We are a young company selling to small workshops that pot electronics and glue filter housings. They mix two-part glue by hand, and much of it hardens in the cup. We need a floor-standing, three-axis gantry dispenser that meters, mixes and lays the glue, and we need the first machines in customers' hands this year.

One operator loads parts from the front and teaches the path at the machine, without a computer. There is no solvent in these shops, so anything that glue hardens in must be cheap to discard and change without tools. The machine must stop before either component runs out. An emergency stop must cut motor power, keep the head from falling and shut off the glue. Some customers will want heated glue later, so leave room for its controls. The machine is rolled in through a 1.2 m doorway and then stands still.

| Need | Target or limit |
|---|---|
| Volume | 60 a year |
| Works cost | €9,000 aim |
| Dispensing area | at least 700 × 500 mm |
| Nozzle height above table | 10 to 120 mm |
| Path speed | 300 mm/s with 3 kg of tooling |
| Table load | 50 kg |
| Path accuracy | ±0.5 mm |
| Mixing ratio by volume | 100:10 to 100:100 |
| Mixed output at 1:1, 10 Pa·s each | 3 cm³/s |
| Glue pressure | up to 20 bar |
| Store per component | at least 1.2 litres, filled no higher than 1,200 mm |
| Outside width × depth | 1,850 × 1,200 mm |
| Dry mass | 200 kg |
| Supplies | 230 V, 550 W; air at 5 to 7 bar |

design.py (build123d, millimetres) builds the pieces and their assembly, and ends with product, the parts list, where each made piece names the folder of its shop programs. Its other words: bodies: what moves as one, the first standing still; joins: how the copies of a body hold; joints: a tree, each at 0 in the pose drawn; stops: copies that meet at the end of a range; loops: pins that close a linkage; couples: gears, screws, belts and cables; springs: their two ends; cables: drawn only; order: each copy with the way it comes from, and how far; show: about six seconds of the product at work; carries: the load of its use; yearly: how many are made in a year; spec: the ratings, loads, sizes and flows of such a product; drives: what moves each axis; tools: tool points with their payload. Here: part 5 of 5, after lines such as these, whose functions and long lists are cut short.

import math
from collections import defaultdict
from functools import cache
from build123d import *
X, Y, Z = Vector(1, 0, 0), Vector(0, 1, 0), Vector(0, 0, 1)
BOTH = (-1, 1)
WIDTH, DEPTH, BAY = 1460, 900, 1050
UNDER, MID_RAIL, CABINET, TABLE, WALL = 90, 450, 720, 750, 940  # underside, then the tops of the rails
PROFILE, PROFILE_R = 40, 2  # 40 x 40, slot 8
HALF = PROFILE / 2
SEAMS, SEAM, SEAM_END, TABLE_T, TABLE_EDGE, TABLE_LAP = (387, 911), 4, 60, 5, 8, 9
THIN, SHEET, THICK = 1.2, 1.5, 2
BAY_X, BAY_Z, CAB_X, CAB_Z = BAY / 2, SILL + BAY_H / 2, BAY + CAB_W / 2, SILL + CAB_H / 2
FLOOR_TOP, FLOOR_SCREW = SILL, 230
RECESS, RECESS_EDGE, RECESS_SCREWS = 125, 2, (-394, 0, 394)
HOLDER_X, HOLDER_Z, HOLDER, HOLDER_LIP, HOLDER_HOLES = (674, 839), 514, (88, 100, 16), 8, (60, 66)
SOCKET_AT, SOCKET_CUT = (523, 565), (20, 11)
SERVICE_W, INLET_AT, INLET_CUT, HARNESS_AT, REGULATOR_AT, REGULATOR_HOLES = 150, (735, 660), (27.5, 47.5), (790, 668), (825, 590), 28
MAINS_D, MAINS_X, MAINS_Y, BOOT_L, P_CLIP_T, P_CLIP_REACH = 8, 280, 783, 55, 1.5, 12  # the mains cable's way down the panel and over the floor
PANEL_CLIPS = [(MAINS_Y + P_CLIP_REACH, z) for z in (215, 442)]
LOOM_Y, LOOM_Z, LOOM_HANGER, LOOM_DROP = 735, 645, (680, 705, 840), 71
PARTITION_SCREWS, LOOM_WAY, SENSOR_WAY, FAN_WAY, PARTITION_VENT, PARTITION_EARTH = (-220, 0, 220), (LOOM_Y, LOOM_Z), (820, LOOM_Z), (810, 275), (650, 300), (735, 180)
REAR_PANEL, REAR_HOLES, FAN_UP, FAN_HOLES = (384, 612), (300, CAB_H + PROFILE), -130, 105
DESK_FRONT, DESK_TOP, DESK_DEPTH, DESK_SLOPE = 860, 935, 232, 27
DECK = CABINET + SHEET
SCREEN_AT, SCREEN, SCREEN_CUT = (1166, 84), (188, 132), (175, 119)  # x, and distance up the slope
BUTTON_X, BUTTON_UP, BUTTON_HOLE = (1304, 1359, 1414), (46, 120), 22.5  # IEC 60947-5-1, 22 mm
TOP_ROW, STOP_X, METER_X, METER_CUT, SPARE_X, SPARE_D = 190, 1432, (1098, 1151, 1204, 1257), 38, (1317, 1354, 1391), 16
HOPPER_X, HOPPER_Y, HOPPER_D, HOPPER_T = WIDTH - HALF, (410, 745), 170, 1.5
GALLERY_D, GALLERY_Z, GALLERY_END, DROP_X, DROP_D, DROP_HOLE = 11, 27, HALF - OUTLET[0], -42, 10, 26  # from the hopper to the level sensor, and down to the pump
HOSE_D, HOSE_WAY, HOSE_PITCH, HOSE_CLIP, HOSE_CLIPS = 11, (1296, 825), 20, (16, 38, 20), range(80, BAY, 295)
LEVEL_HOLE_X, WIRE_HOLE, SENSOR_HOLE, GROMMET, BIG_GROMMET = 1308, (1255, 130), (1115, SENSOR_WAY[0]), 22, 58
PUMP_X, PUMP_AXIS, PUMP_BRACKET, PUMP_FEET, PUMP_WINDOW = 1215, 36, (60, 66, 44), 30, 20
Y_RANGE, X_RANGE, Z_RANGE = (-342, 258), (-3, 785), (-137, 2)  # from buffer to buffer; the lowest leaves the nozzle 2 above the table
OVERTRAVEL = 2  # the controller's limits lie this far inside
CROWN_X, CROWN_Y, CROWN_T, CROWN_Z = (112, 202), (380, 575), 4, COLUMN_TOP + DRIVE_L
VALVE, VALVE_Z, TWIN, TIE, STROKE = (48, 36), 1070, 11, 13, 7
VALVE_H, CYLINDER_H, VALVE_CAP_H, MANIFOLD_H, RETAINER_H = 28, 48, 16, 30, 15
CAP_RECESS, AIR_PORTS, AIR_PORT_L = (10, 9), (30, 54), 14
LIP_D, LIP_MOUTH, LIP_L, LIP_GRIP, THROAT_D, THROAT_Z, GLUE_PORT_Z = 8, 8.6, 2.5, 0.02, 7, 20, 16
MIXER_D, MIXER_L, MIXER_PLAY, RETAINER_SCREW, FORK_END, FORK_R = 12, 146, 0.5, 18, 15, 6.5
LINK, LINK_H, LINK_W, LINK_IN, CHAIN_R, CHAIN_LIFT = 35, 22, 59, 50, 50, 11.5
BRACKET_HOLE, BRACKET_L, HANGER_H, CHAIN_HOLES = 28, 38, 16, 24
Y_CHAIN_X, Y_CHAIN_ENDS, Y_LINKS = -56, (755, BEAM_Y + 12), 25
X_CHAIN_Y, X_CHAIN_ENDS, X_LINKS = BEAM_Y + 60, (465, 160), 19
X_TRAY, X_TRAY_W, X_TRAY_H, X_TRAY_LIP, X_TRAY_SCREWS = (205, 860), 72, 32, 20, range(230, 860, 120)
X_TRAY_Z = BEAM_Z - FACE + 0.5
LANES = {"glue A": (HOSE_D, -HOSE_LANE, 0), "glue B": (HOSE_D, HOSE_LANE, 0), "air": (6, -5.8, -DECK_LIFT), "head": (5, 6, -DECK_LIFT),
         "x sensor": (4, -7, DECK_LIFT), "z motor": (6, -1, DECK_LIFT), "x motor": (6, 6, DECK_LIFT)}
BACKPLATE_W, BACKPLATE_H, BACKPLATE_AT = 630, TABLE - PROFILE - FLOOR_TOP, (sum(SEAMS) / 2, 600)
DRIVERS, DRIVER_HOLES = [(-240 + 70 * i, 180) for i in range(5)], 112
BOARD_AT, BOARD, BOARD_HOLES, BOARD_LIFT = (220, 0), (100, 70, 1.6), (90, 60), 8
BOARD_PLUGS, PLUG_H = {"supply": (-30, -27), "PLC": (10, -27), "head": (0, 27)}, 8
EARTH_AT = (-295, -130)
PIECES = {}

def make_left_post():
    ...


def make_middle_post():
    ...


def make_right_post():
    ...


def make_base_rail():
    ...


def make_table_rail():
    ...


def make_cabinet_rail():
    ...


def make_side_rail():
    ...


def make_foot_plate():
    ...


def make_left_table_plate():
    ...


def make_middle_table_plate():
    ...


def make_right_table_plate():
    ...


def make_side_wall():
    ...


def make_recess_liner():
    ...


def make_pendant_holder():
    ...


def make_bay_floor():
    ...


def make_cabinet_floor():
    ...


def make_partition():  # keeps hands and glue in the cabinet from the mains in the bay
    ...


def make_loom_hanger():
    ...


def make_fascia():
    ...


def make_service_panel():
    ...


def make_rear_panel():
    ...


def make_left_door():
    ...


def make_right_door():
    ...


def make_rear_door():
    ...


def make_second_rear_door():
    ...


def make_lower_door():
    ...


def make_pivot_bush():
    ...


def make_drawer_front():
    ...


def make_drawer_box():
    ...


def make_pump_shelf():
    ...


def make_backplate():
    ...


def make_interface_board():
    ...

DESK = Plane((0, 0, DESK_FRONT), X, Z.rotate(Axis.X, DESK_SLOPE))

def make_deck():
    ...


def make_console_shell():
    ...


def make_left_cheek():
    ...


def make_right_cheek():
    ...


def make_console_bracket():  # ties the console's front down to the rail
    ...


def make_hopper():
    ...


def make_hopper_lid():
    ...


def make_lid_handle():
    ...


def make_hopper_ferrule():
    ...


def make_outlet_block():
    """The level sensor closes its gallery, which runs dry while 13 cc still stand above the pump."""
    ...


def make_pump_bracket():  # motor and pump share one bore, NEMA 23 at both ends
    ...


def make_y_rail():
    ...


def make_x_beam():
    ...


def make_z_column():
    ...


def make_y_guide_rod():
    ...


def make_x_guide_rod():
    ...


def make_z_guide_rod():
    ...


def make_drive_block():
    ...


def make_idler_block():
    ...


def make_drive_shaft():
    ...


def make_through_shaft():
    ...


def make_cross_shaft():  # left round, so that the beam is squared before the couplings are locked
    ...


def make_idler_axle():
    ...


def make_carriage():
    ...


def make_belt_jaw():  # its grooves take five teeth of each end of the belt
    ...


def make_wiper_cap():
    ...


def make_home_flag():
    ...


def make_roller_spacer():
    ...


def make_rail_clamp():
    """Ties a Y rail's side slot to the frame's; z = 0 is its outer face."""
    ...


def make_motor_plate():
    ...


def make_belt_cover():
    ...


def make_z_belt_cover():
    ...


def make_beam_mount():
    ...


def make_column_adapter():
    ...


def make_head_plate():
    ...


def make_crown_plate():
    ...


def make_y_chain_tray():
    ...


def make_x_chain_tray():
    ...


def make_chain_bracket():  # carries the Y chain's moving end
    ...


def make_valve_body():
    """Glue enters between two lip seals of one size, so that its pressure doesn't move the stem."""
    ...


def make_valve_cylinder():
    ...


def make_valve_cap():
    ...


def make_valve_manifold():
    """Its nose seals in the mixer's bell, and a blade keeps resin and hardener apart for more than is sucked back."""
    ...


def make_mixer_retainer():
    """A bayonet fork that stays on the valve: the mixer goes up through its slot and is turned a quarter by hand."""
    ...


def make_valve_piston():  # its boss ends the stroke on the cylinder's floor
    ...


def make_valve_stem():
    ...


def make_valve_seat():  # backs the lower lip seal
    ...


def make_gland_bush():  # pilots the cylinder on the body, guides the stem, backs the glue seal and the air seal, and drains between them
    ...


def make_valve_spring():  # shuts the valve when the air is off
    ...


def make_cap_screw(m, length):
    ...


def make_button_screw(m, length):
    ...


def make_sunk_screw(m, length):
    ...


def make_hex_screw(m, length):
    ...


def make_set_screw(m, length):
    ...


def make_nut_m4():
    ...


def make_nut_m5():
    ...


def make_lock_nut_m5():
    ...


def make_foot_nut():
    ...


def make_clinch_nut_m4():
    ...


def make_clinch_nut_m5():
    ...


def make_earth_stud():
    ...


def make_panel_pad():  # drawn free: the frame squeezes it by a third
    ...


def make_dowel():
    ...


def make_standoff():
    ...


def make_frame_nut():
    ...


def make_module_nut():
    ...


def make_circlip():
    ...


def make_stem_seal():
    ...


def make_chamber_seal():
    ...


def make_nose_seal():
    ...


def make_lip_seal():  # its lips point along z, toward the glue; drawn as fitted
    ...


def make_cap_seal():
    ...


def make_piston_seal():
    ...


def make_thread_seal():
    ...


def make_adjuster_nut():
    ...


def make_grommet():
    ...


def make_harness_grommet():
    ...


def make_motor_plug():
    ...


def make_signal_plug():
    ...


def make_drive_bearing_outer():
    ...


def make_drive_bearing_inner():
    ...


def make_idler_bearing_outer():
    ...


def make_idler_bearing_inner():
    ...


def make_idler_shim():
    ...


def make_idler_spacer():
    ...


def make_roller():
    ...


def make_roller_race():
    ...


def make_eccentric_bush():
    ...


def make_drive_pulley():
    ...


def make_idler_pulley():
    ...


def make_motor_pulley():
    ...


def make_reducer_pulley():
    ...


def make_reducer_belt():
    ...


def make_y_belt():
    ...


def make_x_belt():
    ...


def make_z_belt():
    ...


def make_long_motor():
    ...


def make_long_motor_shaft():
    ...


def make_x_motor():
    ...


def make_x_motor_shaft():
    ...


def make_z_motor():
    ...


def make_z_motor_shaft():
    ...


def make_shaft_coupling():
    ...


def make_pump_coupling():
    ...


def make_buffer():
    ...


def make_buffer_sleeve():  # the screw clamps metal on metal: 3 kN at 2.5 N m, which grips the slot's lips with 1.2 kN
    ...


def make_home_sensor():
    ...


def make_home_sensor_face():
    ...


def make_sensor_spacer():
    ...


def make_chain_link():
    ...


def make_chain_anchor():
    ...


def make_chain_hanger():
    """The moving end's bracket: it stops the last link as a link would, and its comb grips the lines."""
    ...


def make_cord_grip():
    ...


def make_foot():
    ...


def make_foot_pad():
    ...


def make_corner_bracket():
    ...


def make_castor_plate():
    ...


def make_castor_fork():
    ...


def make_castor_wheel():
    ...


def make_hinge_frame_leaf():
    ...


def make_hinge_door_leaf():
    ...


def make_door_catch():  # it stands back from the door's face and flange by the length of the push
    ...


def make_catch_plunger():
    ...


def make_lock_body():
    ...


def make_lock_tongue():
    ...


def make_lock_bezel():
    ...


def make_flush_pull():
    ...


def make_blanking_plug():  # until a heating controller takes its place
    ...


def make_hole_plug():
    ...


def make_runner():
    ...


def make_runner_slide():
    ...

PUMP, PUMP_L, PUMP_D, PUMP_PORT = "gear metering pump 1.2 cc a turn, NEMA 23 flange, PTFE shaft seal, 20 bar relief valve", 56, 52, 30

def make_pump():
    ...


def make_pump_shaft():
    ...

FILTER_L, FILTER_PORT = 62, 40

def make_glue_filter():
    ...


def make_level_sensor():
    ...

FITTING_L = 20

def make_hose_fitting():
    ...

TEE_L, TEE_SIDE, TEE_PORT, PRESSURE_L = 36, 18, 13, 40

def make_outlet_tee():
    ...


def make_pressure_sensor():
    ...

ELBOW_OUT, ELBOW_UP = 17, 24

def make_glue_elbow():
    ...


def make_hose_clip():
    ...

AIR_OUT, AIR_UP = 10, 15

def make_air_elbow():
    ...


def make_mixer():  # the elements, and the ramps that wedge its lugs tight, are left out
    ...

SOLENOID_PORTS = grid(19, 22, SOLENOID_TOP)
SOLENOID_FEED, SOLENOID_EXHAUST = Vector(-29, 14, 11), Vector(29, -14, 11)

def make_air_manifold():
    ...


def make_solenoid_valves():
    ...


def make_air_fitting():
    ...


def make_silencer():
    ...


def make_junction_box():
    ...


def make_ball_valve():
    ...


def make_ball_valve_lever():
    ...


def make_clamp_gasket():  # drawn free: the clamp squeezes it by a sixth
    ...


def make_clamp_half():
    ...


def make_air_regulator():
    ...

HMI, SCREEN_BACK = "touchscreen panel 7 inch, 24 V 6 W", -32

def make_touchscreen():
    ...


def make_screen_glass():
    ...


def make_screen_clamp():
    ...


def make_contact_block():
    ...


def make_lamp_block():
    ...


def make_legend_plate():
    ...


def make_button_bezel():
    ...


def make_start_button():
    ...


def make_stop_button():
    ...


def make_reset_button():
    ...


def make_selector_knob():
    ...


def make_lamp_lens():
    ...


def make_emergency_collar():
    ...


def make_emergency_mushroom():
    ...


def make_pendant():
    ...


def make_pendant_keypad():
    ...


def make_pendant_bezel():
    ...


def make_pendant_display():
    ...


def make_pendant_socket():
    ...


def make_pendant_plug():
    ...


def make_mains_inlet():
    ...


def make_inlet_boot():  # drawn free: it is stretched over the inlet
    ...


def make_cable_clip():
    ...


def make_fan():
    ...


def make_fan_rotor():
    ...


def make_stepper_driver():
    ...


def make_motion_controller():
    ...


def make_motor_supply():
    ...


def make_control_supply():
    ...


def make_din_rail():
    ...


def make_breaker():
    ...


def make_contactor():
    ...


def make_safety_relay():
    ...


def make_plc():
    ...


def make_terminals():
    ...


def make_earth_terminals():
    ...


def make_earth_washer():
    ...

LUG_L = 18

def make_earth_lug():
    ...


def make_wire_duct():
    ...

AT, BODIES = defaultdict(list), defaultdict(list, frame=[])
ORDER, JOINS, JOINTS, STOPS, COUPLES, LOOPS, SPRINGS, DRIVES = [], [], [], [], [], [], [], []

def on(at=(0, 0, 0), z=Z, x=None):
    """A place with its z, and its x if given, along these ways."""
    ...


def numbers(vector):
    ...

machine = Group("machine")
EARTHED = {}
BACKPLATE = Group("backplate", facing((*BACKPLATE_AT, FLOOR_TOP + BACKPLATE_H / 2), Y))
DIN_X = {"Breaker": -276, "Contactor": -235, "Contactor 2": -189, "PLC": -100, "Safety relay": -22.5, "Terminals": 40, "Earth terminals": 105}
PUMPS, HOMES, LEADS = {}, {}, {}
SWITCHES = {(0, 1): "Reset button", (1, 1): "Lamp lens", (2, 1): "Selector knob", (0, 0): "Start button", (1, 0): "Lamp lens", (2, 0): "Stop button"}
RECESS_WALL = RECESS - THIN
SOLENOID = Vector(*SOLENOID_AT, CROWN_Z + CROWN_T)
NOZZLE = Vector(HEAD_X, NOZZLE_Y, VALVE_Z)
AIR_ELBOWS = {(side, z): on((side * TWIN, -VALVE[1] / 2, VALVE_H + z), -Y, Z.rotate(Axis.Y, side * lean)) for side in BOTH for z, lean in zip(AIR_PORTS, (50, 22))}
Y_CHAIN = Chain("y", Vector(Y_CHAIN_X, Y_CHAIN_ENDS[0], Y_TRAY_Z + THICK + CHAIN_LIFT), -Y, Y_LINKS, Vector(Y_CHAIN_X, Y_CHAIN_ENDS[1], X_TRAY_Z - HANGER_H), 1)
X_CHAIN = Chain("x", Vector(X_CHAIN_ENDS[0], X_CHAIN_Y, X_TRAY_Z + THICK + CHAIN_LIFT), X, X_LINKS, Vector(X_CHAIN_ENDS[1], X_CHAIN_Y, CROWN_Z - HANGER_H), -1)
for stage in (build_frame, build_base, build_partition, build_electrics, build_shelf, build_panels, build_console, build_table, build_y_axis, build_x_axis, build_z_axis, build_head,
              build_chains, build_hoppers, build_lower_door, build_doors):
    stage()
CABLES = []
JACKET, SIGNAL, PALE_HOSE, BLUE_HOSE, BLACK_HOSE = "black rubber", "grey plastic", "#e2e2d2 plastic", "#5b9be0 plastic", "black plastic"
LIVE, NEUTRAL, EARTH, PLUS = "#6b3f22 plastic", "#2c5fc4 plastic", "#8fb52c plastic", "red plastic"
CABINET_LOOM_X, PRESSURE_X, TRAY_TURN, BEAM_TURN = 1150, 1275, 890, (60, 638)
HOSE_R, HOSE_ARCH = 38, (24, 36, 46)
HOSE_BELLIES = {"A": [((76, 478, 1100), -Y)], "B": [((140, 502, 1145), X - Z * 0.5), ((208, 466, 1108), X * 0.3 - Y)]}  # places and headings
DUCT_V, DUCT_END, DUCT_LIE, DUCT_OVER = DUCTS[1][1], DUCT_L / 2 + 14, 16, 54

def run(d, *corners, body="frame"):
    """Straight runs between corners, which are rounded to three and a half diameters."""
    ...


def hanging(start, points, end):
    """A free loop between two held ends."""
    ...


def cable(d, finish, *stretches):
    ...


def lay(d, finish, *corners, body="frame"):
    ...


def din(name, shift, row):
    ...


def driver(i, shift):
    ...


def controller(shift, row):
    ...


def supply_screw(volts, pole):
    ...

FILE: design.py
def board_plug(name):
    return Vector(*BOARD_AT, BOARD_LIFT + BOARD[2] + PLUG_H) + Vector(BOARD_PLUGS[name])


def into_duct(terminal):
    """From a terminal on the backplate into the nearer duct."""
    duct, over = math.copysign(DUCT_V, terminal.Y) + 3 * (len(CABLES) % 7 - 3), max(terminal.Z + 30, DUCT_OVER)
    return [BACKPLATE.point(p) for p in (terminal, (terminal.X, terminal.Y, over), (terminal.X, duct, over), (terminal.X, duct, DUCT_LIE))]


def wire(d, finish, a, b):
    """A wire of the backplate; it goes from one duct to the other round their ends."""
    first, second = into_duct(a), into_duct(b)
    end = BACKPLATE.point((math.copysign(DUCT_END, a.X + b.X), 0)).X
    between = [(end, p.Y, p.Z) for p in (first[-1], second[-1])] if a.Y * b.Y < 0 else []
    lay(d, finish, *first, *between, *second[::-1])


def loom(terminal, y=LOOM_Y, z=LOOM_Z):
    """From a terminal out to the loom that runs under the table."""
    at = BACKPLATE.point(terminal)
    return [at, (at.X, y if abs(z - at.Z) > PROFILE else at.Y + HALF, at.Z), (at.X, y, z)]


def to_panel(y, up=0, aside=0):
    """From the loom's last hanger up to the service panel's grommet."""
    return [(SEAMS[0] - PROFILE, y + aside, LOOM_Z), (2 * PROFILE, y, HARNESS_AT[1] + up)]


def earth_panels():  # the floor and the frame are bonded through the backplate's screws
    beside = BACKPLATE_AT[0] - BACKPLATE_W / 2 - 30
    for i, (name, stud) in enumerate(EARTHED.items()):
        lug, out, terminal = stud.point((0, LUG_L, 3)), stud.way(Y), din("Earth terminals", 3 * i - 9, -1)
        if name == "backplate":
            wire(2.8, EARTH, Vector(*EARTH_AT, 3) + Y * LUG_L, terminal)
            continue
        end = lug + out * 25 if stud.body == "frame" else stud.point((0, 130, 45))
        if end.Y < BACKPLATE_AT[1]:
            way = [*loom(terminal, z=end.Z), (beside, LOOM_Y, end.Z), (beside, 2 * RECESS, end.Z), (end.X, 2 * RECESS, end.Z), end]
        else:
            way = [*loom(terminal, end.Y, end.Z), end]
        if stud.body == "frame":
            lay(2.8, EARTH, *way, lug)
        else:  # a loop at the hinge
            *fixed, held = run(2.8, *way)
            cable(2.8, EARTH, fixed, hanging(held, [("frame", stud.point((0, 80, 25)) - Z * 90)], (stud.body, lug, -out)))


def wire_backplate():
    eye, stripped = MAINS_D / 2 + P_CLIP_T, BACKPLATE.point((DIN_X["Breaker"] + 45, -DUCT_V, 8.5))
    lay(MAINS_D, JACKET, (28, *INLET_AT), (BOOT_L + 35, *INLET_AT), (BOOT_L + 35, INLET_AT[0], INLET_AT[1] - 70), (THIN + eye, MAINS_Y, PANEL_CLIPS[1][1] + 60), (THIN + eye, MAINS_Y, FLOOR_TOP + eye),
        (MAINS_X, MAINS_Y, FLOOR_TOP + eye), (MAINS_X, stripped.Y, FLOOR_TOP + eye), (MAINS_X, stripped.Y, stripped.Z), stripped)  # H05VV-F 3G1.5, sheathed from the boot to the duct under the breaker
    for colour, terminal in ((LIVE, din("Breaker", -9, -1)), (NEUTRAL, din("Breaker", 9, -1)), (EARTH, din("Earth terminals", -12, -1))):
        lay(2.8, colour, *into_duct(terminal), stripped)
    for colour, side, pole in ((LIVE, -1, -4), (NEUTRAL, 1, -3)):
        wire(2.8, colour, din("Breaker", 9 * side, 1), din("Contactor", 9 * side, 1))
        wire(2.8, colour, din("Breaker", 9 * side, 1), supply_screw(24, pole))
        wire(2.8, colour, din("Contactor", 9 * side, -1), din("Contactor 2", 9 * side, -1))
        wire(2.8, colour, din("Contactor 2", 9 * side, 1), supply_screw(48, pole))
    for volts, shift in ((24, 9), (48, 0)):
        wire(2.8, EARTH, din("Earth terminals", shift, 1), supply_screw(volts, -2))
    for colour, pole in ((JACKET, 0), (PLUS, 1)):
        for i in range(len(DRIVERS)):
            wire(2.8, colour, supply_screw(48, 1 + 2 * pole), driver(i, 5 * pole))
        wire(2.8, colour, supply_screw(24, 1 + 2 * pole), din("Terminals", 40 + 6 * pole, -1))
        for shift, user in ((-46, din("PLC", -58 + 6 * pole, -1)), (-20, controller(60 + 5 * pole, -1)), (6, din("Contactor", -18, 1) if pole else board_plug("supply") + X * 2.5)):
            wire(2.2, colour, din("Terminals", shift + 6 * pole, math.copysign(1, user.Y)), user)
        wire(2.2, colour, din("Terminals", -30, 2 * pole - 1), din("Safety relay", 8, 2 * pole - 1))
    wire(2.2, PLUS, din("Contactor", -18, -1), din("Contactor 2", -18, -1))
    wire(2.2, PLUS, din("Contactor 2", -18, 1), board_plug("supply") - X * 2.5)
    for i, name in enumerate(("Contactor", "Contactor 2")):
        wire(2.2, PLUS, din("Safety relay", 5 * i - 2, 1), din(name, 18, 1))  # the coil
        wire(2.2, JACKET, din("Terminals", -30, -1), din(name, 18, -1))
        wire(2.2, SIGNAL, din("Safety relay", 5 * i - 2, -1), din(name, 0, -1))  # the mirror contact
    wire(4, SIGNAL, din("Terminals", -24, 1), din("Safety relay", -8, 1))  # the stop's two openers, and Reset
    wire(4, SIGNAL, din("Safety relay", -8, -1), din("PLC", -30, -1))  # the relay's signal contact
    for row in BOTH:  # the console's lamps and buttons
        wire(4, SIGNAL, din("Terminals", -6, row), din("PLC", -42, row))
    for i, source in enumerate([din("PLC", -30, 1), din("PLC", -20, 1), *(controller(shift, -1) for shift in (-30, -45, -60))]):  # step, direction and enable
        wire(4, SIGNAL, source, driver(i, -32))
    wire(4, SIGNAL, din("PLC", 55, 1), controller(0, -1))
    wire(4, SIGNAL, din("PLC", 55, -1), board_plug("PLC"))
    wire(2.2, SIGNAL, board_plug("PLC") + X * 4, controller(0, 1))  # Z home
    wire(4, JACKET, board_plug("head") - X * 6, driver(4, 22))  # the brake's pair joins the Z motor's cable


def wire_cabinet():
    for i, (name, y) in enumerate(zip("AB", HOPPER_Y)):
        lead, lane = LEADS[f"pump {name}"], LOOM_Y + 8 * i
        lay(6, JACKET, *loom(driver(i, 22), lane), (lead.X, lane, LOOM_Z), (lead.X, lead.Y + 45, 560), lead + Y * 45, lead)
        sensor, lane = LEADS[f"level {name}"], LOOM_Y - 19 + 4 * i
        lay(3, SIGNAL, *loom(din("PLC", 10 * i, 1), lane), (LEVEL_HOLE_X, lane, LOOM_Z), (LEVEL_HOLE_X, y, LOOM_Z), (LEVEL_HOLE_X, y, sensor.Z), sensor)
        sensor, high = LEADS[f"pressure {name}"], LOOM_Z + 5  # above the level sensors' leads
        bend = sensor + Y * (25 - 50 * i)
        lay(3, SIGNAL, *loom(din("PLC", 17 + 15 * i, 1), lane, high), (PRESSURE_X, lane, high), (PRESSURE_X, bend.Y, high), bend, sensor)
        inlet = PUMPS[f"pump {name}"].point((0, 18 + FITTING_L, PUMP_BRACKET[2] + PUMP_L + FILTER_PORT))
        cable(10, PALE_HOSE, [("frame", Vector(HOPPER_X + DROP_X, y, DECK - FITTING_L), -Z), ("frame", inlet, -Z)])  # suction hose, PTFE 10 x 8, bent to no less than R120
    controls = [(DESK.from_local_coords((*SCREEN_AT, SCREEN_BACK)), DESK.z_dir, din("PLC", 40, 1)), (Vector(STOP_X, TOP_ROW, DESK_TOP - SHEET - 44), Z, din("Terminals", -36, 1)),
                *((DESK.from_local_coords((BUTTON_X[i], BUTTON_UP[j], -SHEET - 44)), DESK.z_dir, din("Terminals", 18 + 10 * i + 5 * j, 1)) for i, j in SWITCHES)]
    for i, (back, out, terminal) in enumerate(controls):
        across, layer = 5 * (i % 4 - 1.5), 5 * (i // 4)
        x, y, lane, high, low = WIRE_HOLE[0] + across, WIRE_HOLE[1] - layer, LOOM_Y + across, LOOM_Z + 11 - layer, LOOM_Z - 22 - layer
        lay(4, SIGNAL, *loom(terminal, lane, high), (CABINET_LOOM_X, lane, high), (x, lane, low), (x, y, low), (x, y, DECK + 50), back - out * 30, back)
    fan = Vector(CAB_X - 60, DEPTH - 12, CAB_Z + FAN_UP)
    for colour, pole in ((JACKET, 0), (PLUS, 1)):
        lead = fan + Z * 3 * pole
        lay(2.2, colour, *loom(din("Terminals", 22 + 6 * pole, -1), FAN_WAY[0], lead.Z), (CABINET_LOOM_X, FAN_WAY[0], lead.Z), (CABINET_LOOM_X, lead.Y, lead.Z), lead)
    socket, beside = Vector(SOCKET_AT[0], RECESS_WALL + 12, SOCKET_AT[1]), BACKPLATE_AT[0] - BACKPLATE_W / 2 - 20
    lay(5, SIGNAL, *loom(controller(30, -1))[:2], (beside, LOOM_Y, socket.Z), (beside, 2 * RECESS, socket.Z), (socket.X, 2 * RECESS, socket.Z), socket)
    sensor, post, low, behind = LEADS["y sensor"], BAY - PROFILE - 3, TABLE + HALF, DEPTH + 4
    lay(3.5, SIGNAL, *loom(controller(-40, 1), SENSOR_HOLE[1]), (*SENSOR_HOLE, LOOM_Z), (*SENSOR_HOLE, low), (SENSOR_HOLE[0], behind, low), (post - 3, behind, low), (post, DEPTH - 30, low),
        (post, DEPTH - 30, sensor.Z - 26), sensor - Z * 26, sensor)


def to_beam(name, *start):
    """Into the rear end of the tray and along the Y chain."""
    d, side, lift = LANES[name]
    x, lying = Y_CHAIN_X - side, Y_CHAIN.place.position.Z + lift
    return run(d, *start, (x, Vector(start[-1]).Y, lying), (x, Y_CHAIN_ENDS[0] + LINK / 2, lying)) + Y_CHAIN.lane(name)


def off_y_chain(name, turn, *corners):
    d, side, lift = LANES[name]
    x, z = Y_CHAIN_X - side, X_TRAY_Z - HANGER_H - lift
    return run(d, (x, Y_CHAIN_ENDS[1] + LINK / 2, z), (x, turn, z), *corners, body="beam")


def to_column(name):
    """From the Y chain over the left rail into the beam's tray, and along the X chain."""
    _, side, lift = LANES[name]
    y, back, lying = X_CHAIN_Y + side, BEAM_TURN[1] + side, X_CHAIN.place.position.Z - lift
    return off_y_chain(name, Y_CHAIN_ENDS[1] + BRACKET_L + HALF, (Y_CHAIN_X - side, back, lying), (BEAM_TURN[0], back, lying), (X_TRAY[0] - HALF, y, lying), (X_CHAIN_ENDS[0] - LINK / 2, y, lying)) + X_CHAIN.lane(name)


def off_x_chain(name, out):
    """A line's place, so far beyond the pin of the X chain's hanger."""
    _, side, lift = LANES[name]
    return Vector(X_CHAIN_ENDS[1] - out, X_CHAIN_Y + side, CROWN_Z - HANGER_H + lift)


def on_column(name, out, *corners):
    return to_column(name) + run(LANES[name][0], off_x_chain(name, LINK / 2), off_x_chain(name, out), *corners, body="column")


def harness(name, terminal):
    """From the backplate out through the service panel, and round the tray's end."""
    _, side, lift = LANES[name]
    x, y, z = Y_CHAIN_X - side, HARNESS_AT[0] - side, HARNESS_AT[1] - lift
    return to_beam(name, *loom(terminal, y - 2 * lift), *to_panel(y, -lift, -2 * lift), (x, y, z), (x, TRAY_TURN + lift, z))


def chained(name, finish, *stretches):
    cable(LANES[name][0], finish, *stretches)


def wire_gantry():
    lead, y, z, behind = LEADS["y motor"], HARNESS_AT[0], HARNESS_AT[1] + 14, DEPTH + 25
    lay(6, JACKET, *loom(driver(2, 22), y - 30), *to_panel(y, 14, -30), (-HALF, y, z), (-HALF, behind, z), (-HALF, behind, WALL - PROFILE), (lead.X, lead.Y + 40, WALL - PROFILE), lead + Y * 40, lead)
    lead = LEADS["x motor"]
    chained("x motor", JACKET, harness("x motor", driver(3, 22)), off_y_chain("x motor", lead.Y + 40, lead + Y * 40, lead))
    lead = LEADS["x sensor"]
    chained("x sensor", SIGNAL, harness("x sensor", controller(-20, 1)), off_y_chain("x sensor", lead.Y + 45, (-HALF, lead.Y + 45, lead.Z - 2), (HALF, lead.Y + 45, lead.Z + 10), lead + Y * 45, lead))
    lead, out = LEADS["z motor"], BRACKET_L + 28
    bend = off_x_chain("z motor", out)
    chained("z motor", JACKET, harness("z motor", driver(4, 22)), on_column("z motor", out, (bend.X, bend.Y, lead.Z - 40), lead - Z * 40, lead))
    trunk, home, *outputs = LEADS["junction"]
    chained("head", JACKET, harness("head", board_plug("head")), on_column("head", out, (bend.X, trunk.Y + 36, trunk.Z), trunk + Y * 36, trunk))
    for output, coil in zip(outputs, LEADS["coils"]):
        lay(3, JACKET, output, (output.X, coil.Y + 22, output.Z), coil + Y * 22, coil, body="column")
    lead = LEADS["z sensor"]
    lay(3, JACKET, home, home + Y * 22, (lead.X + 8, home.Y + 22, lead.Z), lead + Y * 30, lead, body="column")
    regulator = Vector(-22, *REGULATOR_AT)
    lay(3, SIGNAL, *loom(din("PLC", 25, 1), y - 36), *to_panel(y, -14, -36), (regulator.X, y, z - 28), (regulator.X, y, regulator.Z + 35), regulator + Vector(0, -15, 35))  # pressure switch
    feed, turn = SOLENOID + SOLENOID_FEED - X * AIR_UP, TRAY_TURN + 3
    chained("air", BLUE_HOSE, to_beam("air", regulator + Y * 26, (regulator.X, turn, regulator.Z), (regulator.X, turn, regulator.Z + 60)), on_column("air", out + 10, feed - X * 38, feed))


def lay_glue_hoses():
    """Braided PTFE hose DN 8, smooth bore and convoluted wall, 80 bar, least radius 25. It stays outside the mains bay: up through the deck,
    along the rear rail, through both chains, and in a belly behind the column for the Z stroke. At 10 Pa s and 2 cc/s it loses 9.4 of the 18 bar at which the pumps are stopped."""
    behind = DEPTH + HOSE_CLIP[2] / 2
    for name, side in zip("AB", BOTH):
        outlet, lane = PUMPS[f"pump {name}"].point((0, PUMP_D / 2 + TEE_L, PUMP_BRACKET[2] + PUMP_PORT)), f"glue {name}"
        x, low, clipped = HOSE_WAY[0] - 7 * side, outlet.Z + 80, TABLE - HALF + side * HOSE_PITCH / 2
        elbow, down = NOZZLE + Vector(side * (VALVE[0] / 2 + ELBOW_OUT), 0, GLUE_PORT_Z + ELBOW_UP), off_x_chain(lane, BRACKET_L + HOSE_R) - Z * HOSE_R
        belly = [("column", Vector(at), heading) for at, heading in HOSE_BELLIES[name]]
        chained(lane, BLACK_HOSE, to_beam(lane, outlet, outlet + Z * 80, (x, HOSE_WAY[1], low), (x, HOSE_WAY[1], clipped + 45), (x, behind, clipped + 45), (BAY + PROFILE, behind, clipped), (PROFILE + HOSE_D, behind, clipped)),
                to_column(lane), [("column", off_x_chain(lane, LINK / 2), -X), ("column", off_x_chain(lane, BRACKET_L), -X), ("column", down, -Z), *belly,
                                  ("head", elbow + Vector(side * HOSE_ARCH[0], *HOSE_ARCH[1:]), X * -side * 0.3 - Y), ("head", elbow, -Z)])


AIR_LOOPS = {(-1, 1): [(69, 1352), (22, 1314), (66, 1250), (102, 1208)], (-1, 0): [(51, 1333), (-4, 1245), (51, 1183)],
             (1, 1): [(245, 1367), (296, 1335), (253, 1250), (187, 1205)], (1, 0): [(271, 1338), (293, 1300), (238, 1215)]}  # x and z
AIR_BULGE = 30  # the loops stand this far ahead of their elbows, as slack for the Z stroke
PENDANT_CORD = [(695, 98, 311), (751, 100, 267), (870, 100, 273), (944, 100, 247), (963, 100, 198), (931, 98, 153), (832, 86, 138), (723, 46, 137), (640, 36, 156),
                (562, 24, 234), (520, 15, 315), (517, 22, 435), (521, 55, 535)]


def hang_loops():
    for (side, row), loop in AIR_LOOPS.items():
        port = SOLENOID + Vector(SOLENOID_PORTS[side + 2 - row]) + Vector(side * AIR_UP, 0, AIR_OUT)
        elbow = machine.at(on(NOZZLE) * AIR_ELBOWS[side, AIR_PORTS[row]])
        mouth = elbow.point((AIR_UP, 0, AIR_OUT))
        points = [("column" if i < 2 else "head", (x, port.Y + (mouth.Y - AIR_BULGE - port.Y) * math.sin(math.pi / 2 * (i + 0.7) / len(loop)), height)) for i, (x, height) in enumerate(loop)]
        cable(6, PALE_HOSE, hanging(("column", port, X * side), points, ("head", mouth, elbow.way(-X))))
    port = Vector(-22, *REGULATOR_AT) - Y * 26
    cable(6, PALE_HOSE, hanging(("frame", port, -Y), [("frame", port + Vector(0, -30, -70))], ("frame", port + Vector(8, -85, -275), -Y - Z * 2)))  # lead for the works' air
    gland, plug = Vector(HOLDER_X[0], RECESS_WALL - 28, HOLDER_Z - 140), Vector(SOCKET_AT[0], RECESS_WALL - 32, SOCKET_AT[1])
    cable(6, JACKET, hanging(("frame", gland, -Z), [("frame", p) for p in PENDANT_CORD], ("frame", plug, Y)))


for stage in (earth_panels, wire_backplate, wire_cabinet, wire_gantry, lay_glue_hoses, hang_loops):
    stage()

if __name__ == "__main__":
    assembly = Compound(children=[
        *[place * make_left_post() for place in AT["Left post"]],  # Left post
        *[place * make_middle_post() for place in AT["Middle post"]],  # Middle post
        *[place * make_right_post() for place in AT["Right post"]],  # Right post
        *[place * make_base_rail() for place in AT["Base rail"]],  # Base rail
        *[place * make_table_rail() for place in AT["Table rail"]],  # Table rail
        *[place * make_cabinet_rail() for place in AT["Cabinet rail"]],  # Cabinet rail
        *[place * make_side_rail() for place in AT["Side rail"]],  # Side rail
        *[place * make_foot_plate() for place in AT["Foot plate"]],  # Foot plate
        *[place * make_left_table_plate() for place in AT["Left table plate"]],  # Left table plate
        *[place * make_middle_table_plate() for place in AT["Middle table plate"]],  # Middle table plate
        *[place * make_right_table_plate() for place in AT["Right table plate"]],  # Right table plate
        *[place * make_side_wall() for place in AT["Side wall"]],  # Side wall
        *[place * make_recess_liner() for place in AT["Recess liner"]],  # Recess liner
        *[place * make_pendant_holder() for place in AT["Pendant holder"]],  # Pendant holder
        *[place * make_bay_floor() for place in AT["Bay floor"]],  # Bay floor
        *[place * make_cabinet_floor() for place in AT["Cabinet floor"]],  # Cabinet floor
        *[place * make_partition() for place in AT["Partition"]],  # Partition
        *[place * make_loom_hanger() for place in AT["Loom hanger"]],  # Loom hanger
        *[place * make_fascia() for place in AT["Fascia"]],  # Fascia
        *[place * make_service_panel() for place in AT["Service panel"]],  # Service panel
        *[place * make_rear_panel() for place in AT["Rear panel"]],  # Rear panel
        *[place * make_left_door() for place in AT["Left door"]],  # Left door
        *[place * make_right_door() for place in AT["Right door"]],  # Right door
        *[place * make_rear_door() for place in AT["Rear door"]],  # Rear door
        *[place * make_second_rear_door() for place in AT["Second rear door"]],  # Second rear door
        *[place * make_lower_door() for place in AT["Lower door"]],  # Lower door
        *[place * make_pivot_bush() for place in AT["Pivot bush"]],  # Pivot bush
        *[place * make_drawer_front() for place in AT["Drawer front"]],  # Drawer front
        *[place * make_drawer_box() for place in AT["Drawer box"]],  # Drawer box
        *[place * make_pump_shelf() for place in AT["Pump shelf"]],  # Pump shelf
        *[place * make_backplate() for place in AT["Backplate"]],  # Backplate
        *[place * make_interface_board() for place in AT["Interface board"]],  # Interface board
        *[place * make_deck() for place in AT["Deck"]],  # Deck
        *[place * make_console_shell() for place in AT["Console shell"]],  # Console shell
        *[place * make_left_cheek() for place in AT["Left cheek"]],  # Left cheek
        *[place * make_right_cheek() for place in AT["Right cheek"]],  # Right cheek
        *[place * make_console_bracket() for place in AT["Console bracket"]],  # Console bracket
        *[place * make_hopper() for place in AT["Hopper"]],  # Hopper
        *[place * make_hopper_lid() for place in AT["Hopper lid"]],  # Hopper lid
        *[place * make_lid_handle() for place in AT["Lid handle"]],  # Lid handle
        *[place * make_hopper_ferrule() for place in AT["Hopper ferrule"]],  # Hopper ferrule
        *[place * make_outlet_block() for place in AT["Outlet block"]],  # Outlet block
        *[place * make_pump_bracket() for place in AT["Pump bracket"]],  # Pump bracket
        *[place * make_y_rail() for place in AT["Y rail"]],  # Y rail
        *[place * make_x_beam() for place in AT["X beam"]],  # X beam
        *[place * make_z_column() for place in AT["Z column"]],  # Z column

        *[place * make_y_guide_rod() for place in AT["Y guide rod"]],  # Y guide rod
        *[place * make_x_guide_rod() for place in AT["X guide rod"]],  # X guide rod
        *[place * make_z_guide_rod() for place in AT["Z guide rod"]],  # Z guide rod
        *[place * make_drive_block() for place in AT["Drive block"]],  # Drive block
        *[place * make_idler_block() for place in AT["Idler block"]],  # Idler block
        *[place * make_drive_shaft() for place in AT["Drive shaft"]],  # Drive shaft
        *[place * make_through_shaft() for place in AT["Through shaft"]],  # Through shaft
        *[place * make_cross_shaft() for place in AT["Cross shaft"]],  # Cross shaft
        *[place * make_idler_axle() for place in AT["Idler axle"]],  # Idler axle
        *[place * make_carriage() for place in AT["Carriage"]],  # Carriage
        *[place * make_belt_jaw() for place in AT["Belt jaw"]],  # Belt jaw
        *[place * make_wiper_cap() for place in AT["Wiper cap"]],  # Wiper cap
        *[place * make_home_flag() for place in AT["Home flag"]],  # Home flag
        *[place * make_roller_spacer() for place in AT["Roller spacer"]],  # Roller spacer
        *[place * make_rail_clamp() for place in AT["Rail clamp"]],  # Rail clamp
        *[place * make_motor_plate() for place in AT["Motor plate"]],  # Motor plate
        *[place * make_belt_cover() for place in AT["Belt cover"]],  # Belt cover
        *[place * make_z_belt_cover() for place in AT["Z belt cover"]],  # Z belt cover
        *[place * make_beam_mount() for place in AT["Beam mount"]],  # Beam mount
        *[place * make_column_adapter() for place in AT["Column adapter"]],  # Column adapter
        *[place * make_head_plate() for place in AT["Head plate"]],  # Head plate
        *[place * make_crown_plate() for place in AT["Crown plate"]],  # Crown plate
        *[place * make_y_chain_tray() for place in AT["Y chain tray"]],  # Y chain tray
        *[place * make_x_chain_tray() for place in AT["X chain tray"]],  # X chain tray
        *[place * make_chain_bracket() for place in AT["Chain bracket"]],  # Chain bracket
        *[place * make_valve_body() for place in AT["Valve body"]],  # Valve body
        *[place * make_valve_cylinder() for place in AT["Valve cylinder"]],  # Valve cylinder
        *[place * make_valve_cap() for place in AT["Valve cap"]],  # Valve cap
        *[place * make_valve_manifold() for place in AT["Valve manifold"]],  # Valve manifold
        *[place * make_mixer_retainer() for place in AT["Mixer retainer"]],  # Mixer retainer
        *[place * make_valve_piston() for place in AT["Valve piston"]],  # Valve piston
        *[place * make_valve_stem() for place in AT["Valve stem"]],  # Valve stem
        *[place * make_valve_seat() for place in AT["Valve seat"]],  # Valve seat
        *[place * make_gland_bush() for place in AT["Gland bush"]],  # Gland bush
        *[place * make_valve_spring() for place in AT["Valve spring"]],  # Valve spring
        *[place * make_nut_m4() for place in AT["Nut M4"]],  # Nut M4
        *[place * make_nut_m5() for place in AT["Nut M5"]],  # Nut M5
        *[place * make_lock_nut_m5() for place in AT["Lock nut M5"]],  # Lock nut M5
        *[place * make_foot_nut() for place in AT["Foot nut"]],  # Foot nut
        *[place * make_clinch_nut_m4() for place in AT["Clinch nut M4"]],  # Clinch nut M4
        *[place * make_clinch_nut_m5() for place in AT["Clinch nut M5"]],  # Clinch nut M5
        *[place * make_earth_stud() for place in AT["Earth stud"]],  # Earth stud
        *[place * make_panel_pad() for place in AT["Panel pad"]],  # Panel pad
        *[place * make_dowel() for place in AT["Dowel"]],  # Dowel
        *[place * make_standoff() for place in AT["Standoff"]],  # Standoff
        *[place * make_frame_nut() for place in AT["Frame nut"]],  # Frame nut
        *[place * make_module_nut() for place in AT["Module nut"]],  # Module nut
        *[place * make_circlip() for place in AT["Circlip"]],  # Circlip
        *[place * make_stem_seal() for place in AT["Stem seal"]],  # Stem seal
        *[place * make_chamber_seal() for place in AT["Chamber seal"]],  # Chamber seal
        *[place * make_nose_seal() for place in AT["Nose seal"]],  # Nose seal
        *[place * make_lip_seal() for place in AT["Lip seal"]],  # Lip seal
        *[place * make_cap_seal() for place in AT["Cap seal"]],  # Cap seal
        *[place * make_piston_seal() for place in AT["Piston seal"]],  # Piston seal
        *[place * make_thread_seal() for place in AT["Thread seal"]],  # Thread seal
        *[place * make_adjuster_nut() for place in AT["Adjuster nut"]],  # Adjuster nut
        *[place * make_grommet() for place in AT["Grommet"]],  # Grommet
        *[place * make_harness_grommet() for place in AT["Harness grommet"]],  # Harness grommet
        *[place * make_motor_plug() for place in AT["Motor plug"]],  # Motor plug
        *[place * make_signal_plug() for place in AT["Signal plug"]],  # Signal plug
        *[place * make_drive_bearing_outer() for place in AT["Drive bearing outer"]],  # Drive bearing outer
        *[place * make_drive_bearing_inner() for place in AT["Drive bearing inner"]],  # Drive bearing inner
        *[place * make_idler_bearing_outer() for place in AT["Idler bearing outer"]],  # Idler bearing outer
        *[place * make_idler_bearing_inner() for place in AT["Idler bearing inner"]],  # Idler bearing inner
        *[place * make_idler_shim() for place in AT["Idler shim"]],  # Idler shim
        *[place * make_idler_spacer() for place in AT["Idler spacer"]],  # Idler spacer
        *[place * make_roller() for place in AT["Roller"]],  # Roller
        *[place * make_roller_race() for place in AT["Roller race"]],  # Roller race
        *[place * make_eccentric_bush() for place in AT["Eccentric bush"]],  # Eccentric bush
        *[place * make_drive_pulley() for place in AT["Drive pulley"]],  # Drive pulley
        *[place * make_idler_pulley() for place in AT["Idler pulley"]],  # Idler pulley
        *[place * make_motor_pulley() for place in AT["Motor pulley"]],  # Motor pulley
        *[place * make_reducer_pulley() for place in AT["Reducer pulley"]],  # Reducer pulley
        *[place * make_reducer_belt() for place in AT["Reducer belt"]],  # Reducer belt
        *[place * make_y_belt() for place in AT["Y belt"]],  # Y belt
        *[place * make_x_belt() for place in AT["X belt"]],  # X belt
        *[place * make_z_belt() for place in AT["Z belt"]],  # Z belt
        *[place * make_long_motor() for place in AT["Long motor"]],  # Long motor
        *[place * make_long_motor_shaft() for place in AT["Long motor shaft"]],  # Long motor shaft
        *[place * make_x_motor() for place in AT["X motor"]],  # X motor
        *[place * make_x_motor_shaft() for place in AT["X motor shaft"]],  # X motor shaft
        *[place * make_z_motor() for place in AT["Z motor"]],  # Z motor
        *[place * make_z_motor_shaft() for place in AT["Z motor shaft"]],  # Z motor shaft
        *[place * make_shaft_coupling() for place in AT["Shaft coupling"]],  # Shaft coupling
        *[place * make_pump_coupling() for place in AT["Pump coupling"]],  # Pump coupling
        *[place * make_buffer() for place in AT["Buffer"]],  # Buffer
        *[place * make_buffer_sleeve() for place in AT["Buffer sleeve"]],  # Buffer sleeve
        *[place * make_home_sensor() for place in AT["Home sensor"]],  # Home sensor
        *[place * make_home_sensor_face() for place in AT["Home sensor face"]],  # Home sensor face
        *[place * make_sensor_spacer() for place in AT["Sensor spacer"]],  # Sensor spacer
        *[place * make_chain_link() for place in AT["Chain link"]],  # Chain link
        *[place * make_chain_anchor() for place in AT["Chain anchor"]],  # Chain anchor
        *[place * make_chain_hanger() for place in AT["Chain hanger"]],  # Chain hanger
        *[place * make_cord_grip() for place in AT["Cord grip"]],  # Cord grip
        *[place * make_foot() for place in AT["Foot"]],  # Foot
        *[place * make_foot_pad() for place in AT["Foot pad"]],  # Foot pad
        *[place * make_corner_bracket() for place in AT["Corner bracket"]],  # Corner bracket
        *[place * make_castor_plate() for place in AT["Castor plate"]],  # Castor plate
        *[place * make_castor_fork() for place in AT["Castor fork"]],  # Castor fork
        *[place * make_castor_wheel() for place in AT["Castor wheel"]],  # Castor wheel
        *[place * make_hinge_frame_leaf() for place in AT["Hinge frame leaf"]],  # Hinge frame leaf
        *[place * make_hinge_door_leaf() for place in AT["Hinge door leaf"]],  # Hinge door leaf
        *[place * make_door_catch() for place in AT["Door catch"]],  # Door catch
        *[place * make_catch_plunger() for place in AT["Catch plunger"]],  # Catch plunger
        *[place * make_lock_body() for place in AT["Lock body"]],  # Lock body
        *[place * make_lock_tongue() for place in AT["Lock tongue"]],  # Lock tongue
        *[place * make_lock_bezel() for place in AT["Lock bezel"]],  # Lock bezel
        *[place * make_flush_pull() for place in AT["Flush pull"]],  # Flush pull
        *[place * make_blanking_plug() for place in AT["Blanking plug"]],  # Blanking plug
        *[place * make_hole_plug() for place in AT["Hole plug"]],  # Hole plug
        *[place * make_runner() for place in AT["Runner"]],  # Runner
        *[place * make_runner_slide() for place in AT["Runner slide"]],  # Runner slide
        *[place * make_pump() for place in AT["Pump"]],  # Pump
        *[place * make_pump_shaft() for place in AT["Pump shaft"]],  # Pump shaft
        *[place * make_glue_filter() for place in AT["Glue filter"]],  # Glue filter
        *[place * make_level_sensor() for place in AT["Level sensor"]],  # Level sensor
        *[place * make_hose_fitting() for place in AT["Hose fitting"]],  # Hose fitting
        *[place * make_outlet_tee() for place in AT["Outlet tee"]],  # Outlet tee
        *[place * make_pressure_sensor() for place in AT["Pressure sensor"]],  # Pressure sensor
        *[place * make_glue_elbow() for place in AT["Glue elbow"]],  # Glue elbow
        *[place * make_hose_clip() for place in AT["Hose clip"]],  # Hose clip
        *[place * make_air_elbow() for place in AT["Air elbow"]],  # Air elbow
        *[place * make_mixer() for place in AT["Mixer"]],  # Mixer
        *[place * make_air_manifold() for place in AT["Air manifold"]],  # Air manifold
        *[place * make_solenoid_valves() for place in AT["Solenoid valves"]],  # Solenoid valves
        *[place * make_air_fitting() for place in AT["Air fitting"]],  # Air fitting
        *[place * make_silencer() for place in AT["Silencer"]],  # Silencer
        *[place * make_junction_box() for place in AT["Junction box"]],  # Junction box
        *[place * make_ball_valve() for place in AT["Ball valve"]],  # Ball valve
        *[place * make_ball_valve_lever() for place in AT["Ball valve lever"]],  # Ball valve lever
        *[place * make_clamp_gasket() for place in AT["Clamp gasket"]],  # Clamp gasket
        *[place * make_clamp_half() for place in AT["Clamp half"]],  # Clamp half
        *[place * make_air_regulator() for place in AT["Air regulator"]],  # Air regulator
        *[place * make_touchscreen() for place in AT["Touchscreen"]],  # Touchscreen
        *[place * make_screen_glass() for place in AT["Screen glass"]],  # Screen glass
        *[place * make_screen_clamp() for place in AT["Screen clamp"]],  # Screen clamp
        *[place * make_contact_block() for place in AT["Contact block"]],  # Contact block
        *[place * make_lamp_block() for place in AT["Lamp block"]],  # Lamp block
        *[place * make_legend_plate() for place in AT["Legend plate"]],  # Legend plate
        *[place * make_button_bezel() for place in AT["Button bezel"]],  # Button bezel
        *[place * make_start_button() for place in AT["Start button"]],  # Start button
        *[place * make_stop_button() for place in AT["Stop button"]],  # Stop button
        *[place * make_reset_button() for place in AT["Reset button"]],  # Reset button
        *[place * make_selector_knob() for place in AT["Selector knob"]],  # Selector knob
        *[place * make_lamp_lens() for place in AT["Lamp lens"]],  # Lamp lens
        *[place * make_emergency_collar() for place in AT["Emergency collar"]],  # Emergency collar
        *[place * make_emergency_mushroom() for place in AT["Emergency mushroom"]],  # Emergency mushroom
        *[place * make_pendant() for place in AT["Pendant"]],  # Pendant
        *[place * make_pendant_keypad() for place in AT["Pendant keypad"]],  # Pendant keypad
        *[place * make_pendant_bezel() for place in AT["Pendant bezel"]],  # Pendant bezel
        *[place * make_pendant_display() for place in AT["Pendant display"]],  # Pendant display
        *[place * make_pendant_socket() for place in AT["Pendant socket"]],  # Pendant socket
        *[place * make_pendant_plug() for place in AT["Pendant plug"]],  # Pendant plug
        *[place * make_mains_inlet() for place in AT["Mains inlet"]],  # Mains inlet
        *[place * make_inlet_boot() for place in AT["Inlet boot"]],  # Inlet boot
        *[place * make_cable_clip() for place in AT["Cable clip"]],  # Cable clip
        *[place * make_fan() for place in AT["Fan"]],  # Fan
        *[place * make_fan_rotor() for place in AT["Fan rotor"]],  # Fan rotor
        *[place * make_stepper_driver() for place in AT["Stepper driver"]],  # Stepper driver
        *[place * make_motion_controller() for place in AT["Motion controller"]],  # Motion controller
        *[place * make_motor_supply() for place in AT["Motor supply"]],  # Motor supply
        *[place * make_control_supply() for place in AT["Control supply"]],  # Control supply
        *[place * make_din_rail() for place in AT["DIN rail"]],  # DIN rail
        *[place * make_breaker() for place in AT["Breaker"]],  # Breaker
        *[place * make_contactor() for place in AT["Contactor"]],  # Contactor
        *[place * make_safety_relay() for place in AT["Safety relay"]],  # Safety relay
        *[place * make_plc() for place in AT["PLC"]],  # PLC
        *[place * make_terminals() for place in AT["Terminals"]],  # Terminals
        *[place * make_earth_terminals() for place in AT["Earth terminals"]],  # Earth terminals
        *[place * make_earth_washer() for place in AT["Earth washer"]],  # Earth washer
        *[place * make_earth_lug() for place in AT["Earth lug"]],  # Earth lug
        *[place * make_wire_duct() for place in AT["Wire duct"]],  # Wire duct
        *[place * make_button_screw(8, 20) for place in AT["Button screw M8x20"]],  # Button screw M8x20
        *[place * make_button_screw(5, 12) for place in AT["Button screw M5x12"]],  # Button screw M5x12
        *[place * make_cap_screw(5, 16) for place in AT["Cap screw M5x16"]],  # Cap screw M5x16
        *[place * make_button_screw(6, 10) for place in AT["Button screw M6x10"]],  # Button screw M6x10
        *[place * make_button_screw(4, 8) for place in AT["Button screw M4x8"]],  # Button screw M4x8
        *[place * make_button_screw(4, 6) for place in AT["Button screw M4x6"]],  # Button screw M4x6
        *[place * make_button_screw(3, 8) for place in AT["Button screw M3x8"]],  # Button screw M3x8
        *[place * make_button_screw(5, 8) for place in AT["Button screw M5x8"]],  # Button screw M5x8
        *[place * make_cap_screw(5, 12) for place in AT["Cap screw M5x12"]],  # Cap screw M5x12
        *[place * make_set_screw(4, 8) for place in AT["Set screw M4x8"]],  # Set screw M4x8
        *[place * make_sunk_screw(5, 16) for place in AT["Sunk screw M5x16"]],  # Sunk screw M5x16
        *[place * make_cap_screw(5, 30) for place in AT["Cap screw M5x30"]],  # Cap screw M5x30
        *[place * make_button_screw(3, 12) for place in AT["Button screw M3x12"]],  # Button screw M3x12
        *[place * make_sunk_screw(3, 10) for place in AT["Sunk screw M3x10"]],  # Sunk screw M3x10
        *[place * make_cap_screw(5, 60) for place in AT["Cap screw M5x60"]],  # Cap screw M5x60
        *[place * make_cap_screw(4, 30) for place in AT["Cap screw M4x30"]],  # Cap screw M4x30
        *[place * make_cap_screw(5, 50) for place in AT["Cap screw M5x50"]],  # Cap screw M5x50
        *[place * make_cap_screw(3, 14) for place in AT["Cap screw M3x14"]],  # Cap screw M3x14
        *[place * make_cap_screw(4, 10) for place in AT["Cap screw M4x10"]],  # Cap screw M4x10
        *[place * make_cap_screw(5, 10) for place in AT["Cap screw M5x10"]],  # Cap screw M5x10
        *[place * make_cap_screw(4, 12) for place in AT["Cap screw M4x12"]],  # Cap screw M4x12
        *[place * make_set_screw(4, 4) for place in AT["Set screw M4x4"]],  # Set screw M4x4
        *[place * make_set_screw(4, 6) for place in AT["Set screw M4x6"]],  # Set screw M4x6
        *[place * make_cap_screw(3, 25) for place in AT["Cap screw M3x25"]],  # Cap screw M3x25
        *[place * make_button_screw(4, 10) for place in AT["Button screw M4x10"]],  # Button screw M4x10
        *[place * make_cap_screw(4, 25) for place in AT["Cap screw M4x25"]],  # Cap screw M4x25
        *[place * make_cap_screw(4, 70) for place in AT["Cap screw M4x70"]],  # Cap screw M4x70
        *[place * make_hex_screw(5, 40) for place in AT["Hex screw M5x40"]],  # Hex screw M5x40
        *[place * make_cap_screw(4, 35) for place in AT["Cap screw M4x35"]],  # Cap screw M4x35
        *[place * make_button_screw(4, 25) for place in AT["Button screw M4x25"]],  # Button screw M4x25
        *[place * make_button_screw(4, 12) for place in AT["Button screw M4x12"]],  # Button screw M4x12
        *[place * make_cap_screw(5, 55) for place in AT["Cap screw M5x55"]],  # Cap screw M5x55
        *[place * make_button_screw(5, 14) for place in AT["Button screw M5x14"]],  # Button screw M5x14
        *[place * make_button_screw(5, 10) for place in AT["Button screw M5x10"]],  # Button screw M5x10
    ])


def move(seconds, x, y, **others):
    return {"move": {"x": x, "y": y, **others, **X_CHAIN.pose(x), **Y_CHAIN.pose(y)}, "seconds": seconds, "steady": True}


def bead():
    """The head comes down, lays a rectangle of glue at 300 mm/s and lifts."""
    corners, step = [(0, 0), (560, 0), (560, -320), (0, -320), (0, 0)], 20
    path = [Vector(a) + (Vector(b) - Vector(a)).normalized() * run for a, b in zip(corners, corners[1:]) for run in range(step, round(math.dist(a, b)) + 1, step)]
    return [{"move": {"z": Z_RANGE[0] + OVERTRAVEL}, "seconds": 1.4, "steady": True}, {"move": {"valve A": STROKE, "valve B": STROKE}, "seconds": 0.1},
            *[move(0.067, round(p.X), round(p.Y), **{"pump A": 40 * i, "pump B": 20 * i}) for i, p in enumerate(path, 1)],
            {"move": {"valve A": 0, "valve B": 0}, "seconds": 0.1}, {"move": {"z": 0}, "seconds": 1.4, "steady": True}]


def from_the_base(joints):
    """The joints, each after the one that carries it."""
    carrier = {joint["moves"]: joint["on"] for joint in joints}

    def depth(body):
        return 1 + depth(carrier[body]) if body in carrier else 0
    return sorted(joints, key=lambda joint: depth(joint["on"]))


product = {
    "name": "Gantry dispenser for two-part glue",
    "yearly": 60,
    "pieces": PIECES,
    "bodies": dict(BODIES),
    "joins": JOINS,
    "joints": from_the_base(JOINTS),
    "stops": STOPS,
    "loops": LOOPS,
    "couples": COUPLES,
    "springs": SPRINGS,
    "drives": DRIVES,
    "tools": [{"on": "Mixer-1", "at": numbers(NOZZLE - Z * (MANIFOLD_H + MIXER_L)), "payload_kg": 3}],
    # 230 V, 3 A: inlet with switch, fuse and boot, a sheathed and clipped cable, breaker; from there to the control supply, and through both contactors to the motor supply.
    # Earth: inlet to the earth terminals, and from there one wire each to both supplies, backplate, service panel, partition, liner and the three locked doors.
    # 48 V, 7.3 A: motor supply to five drivers of 4.2 A; cables of 0.75 mm2 with GX12 plugs to the Y, pump A and pump B motors, through the Y chain
    #   to the X motor, and through both chains to the Z motor, whose cable has two more cores for the brake. The motors run open loop.
    # 24 V, 6.5 A: control supply to the fused terminals, and on to PLC (and with its link to the touchscreen), motion controller, safety relay and fan.
    # Interface board, 24 V, 1.5 A, fed through the third poles of both contactors: switches the Z brake and both solenoids and feeds the Z home sensor
    #   (one six-core cable through both chains to the junction box, and from there a lead with M8 plugs to each coil and to the sensor).
    # Motion controller: the X, Y and Z home sensors (Z from the board's HOME pin), the pendant's socket, and step and direction of the three axes.
    # PLC, 12 of 24 inputs: two level sensors, two glue pressure sensors, air pressure switch, three buttons, selector, the safety relay's signal contact, and dose and ready from the controller.
    # PLC, 13 of 16 outputs: step and direction of two pumps, two solenoids, brake, the drivers' enable, two lamps, and start, stop and halt to the controller.
    #   Either level sensor stops both pumps, and so does either glue pressure sensor at 18 bar.
    # Emergency stop: its two openers lie in the two channels of the safety relay, which has one contact for each contactor's coil. Only Reset restarts it, whatever the PLC does,
    #   and only once both mirror contacts show that the contactors have dropped. Either contactor cuts the motor supply and the board: the brake falls in, and air and springs shut the valve.
    #   On the relay's signal contact the PLC also takes away the drivers' enable.
    # A cable of several cores is drawn as one, to the middle of its terminals
    "cables": CABLES,
    "order": ORDER + machine.steps,
    "show": bead(),
    "carries": [{"on": ["Left table plate-1", "Middle table plate-1"], "newtons": 500}],
    "spec": {"grams": 171000, "volts": 230, "watts": 550,
             "flows": [{"of": "glue", "bar": 20, "in": numbers(NOZZLE + Vector(side * VALVE[0] / 2, 0, GLUE_PORT_Z)), "out": numbers(NOZZLE - Z * (MANIFOLD_H + MIXER_L - 5)),
                        "open": {name: STROKE}, "shut": {name: 0}} for name, side in zip(("valve A", "valve B"), BOTH)]},
}
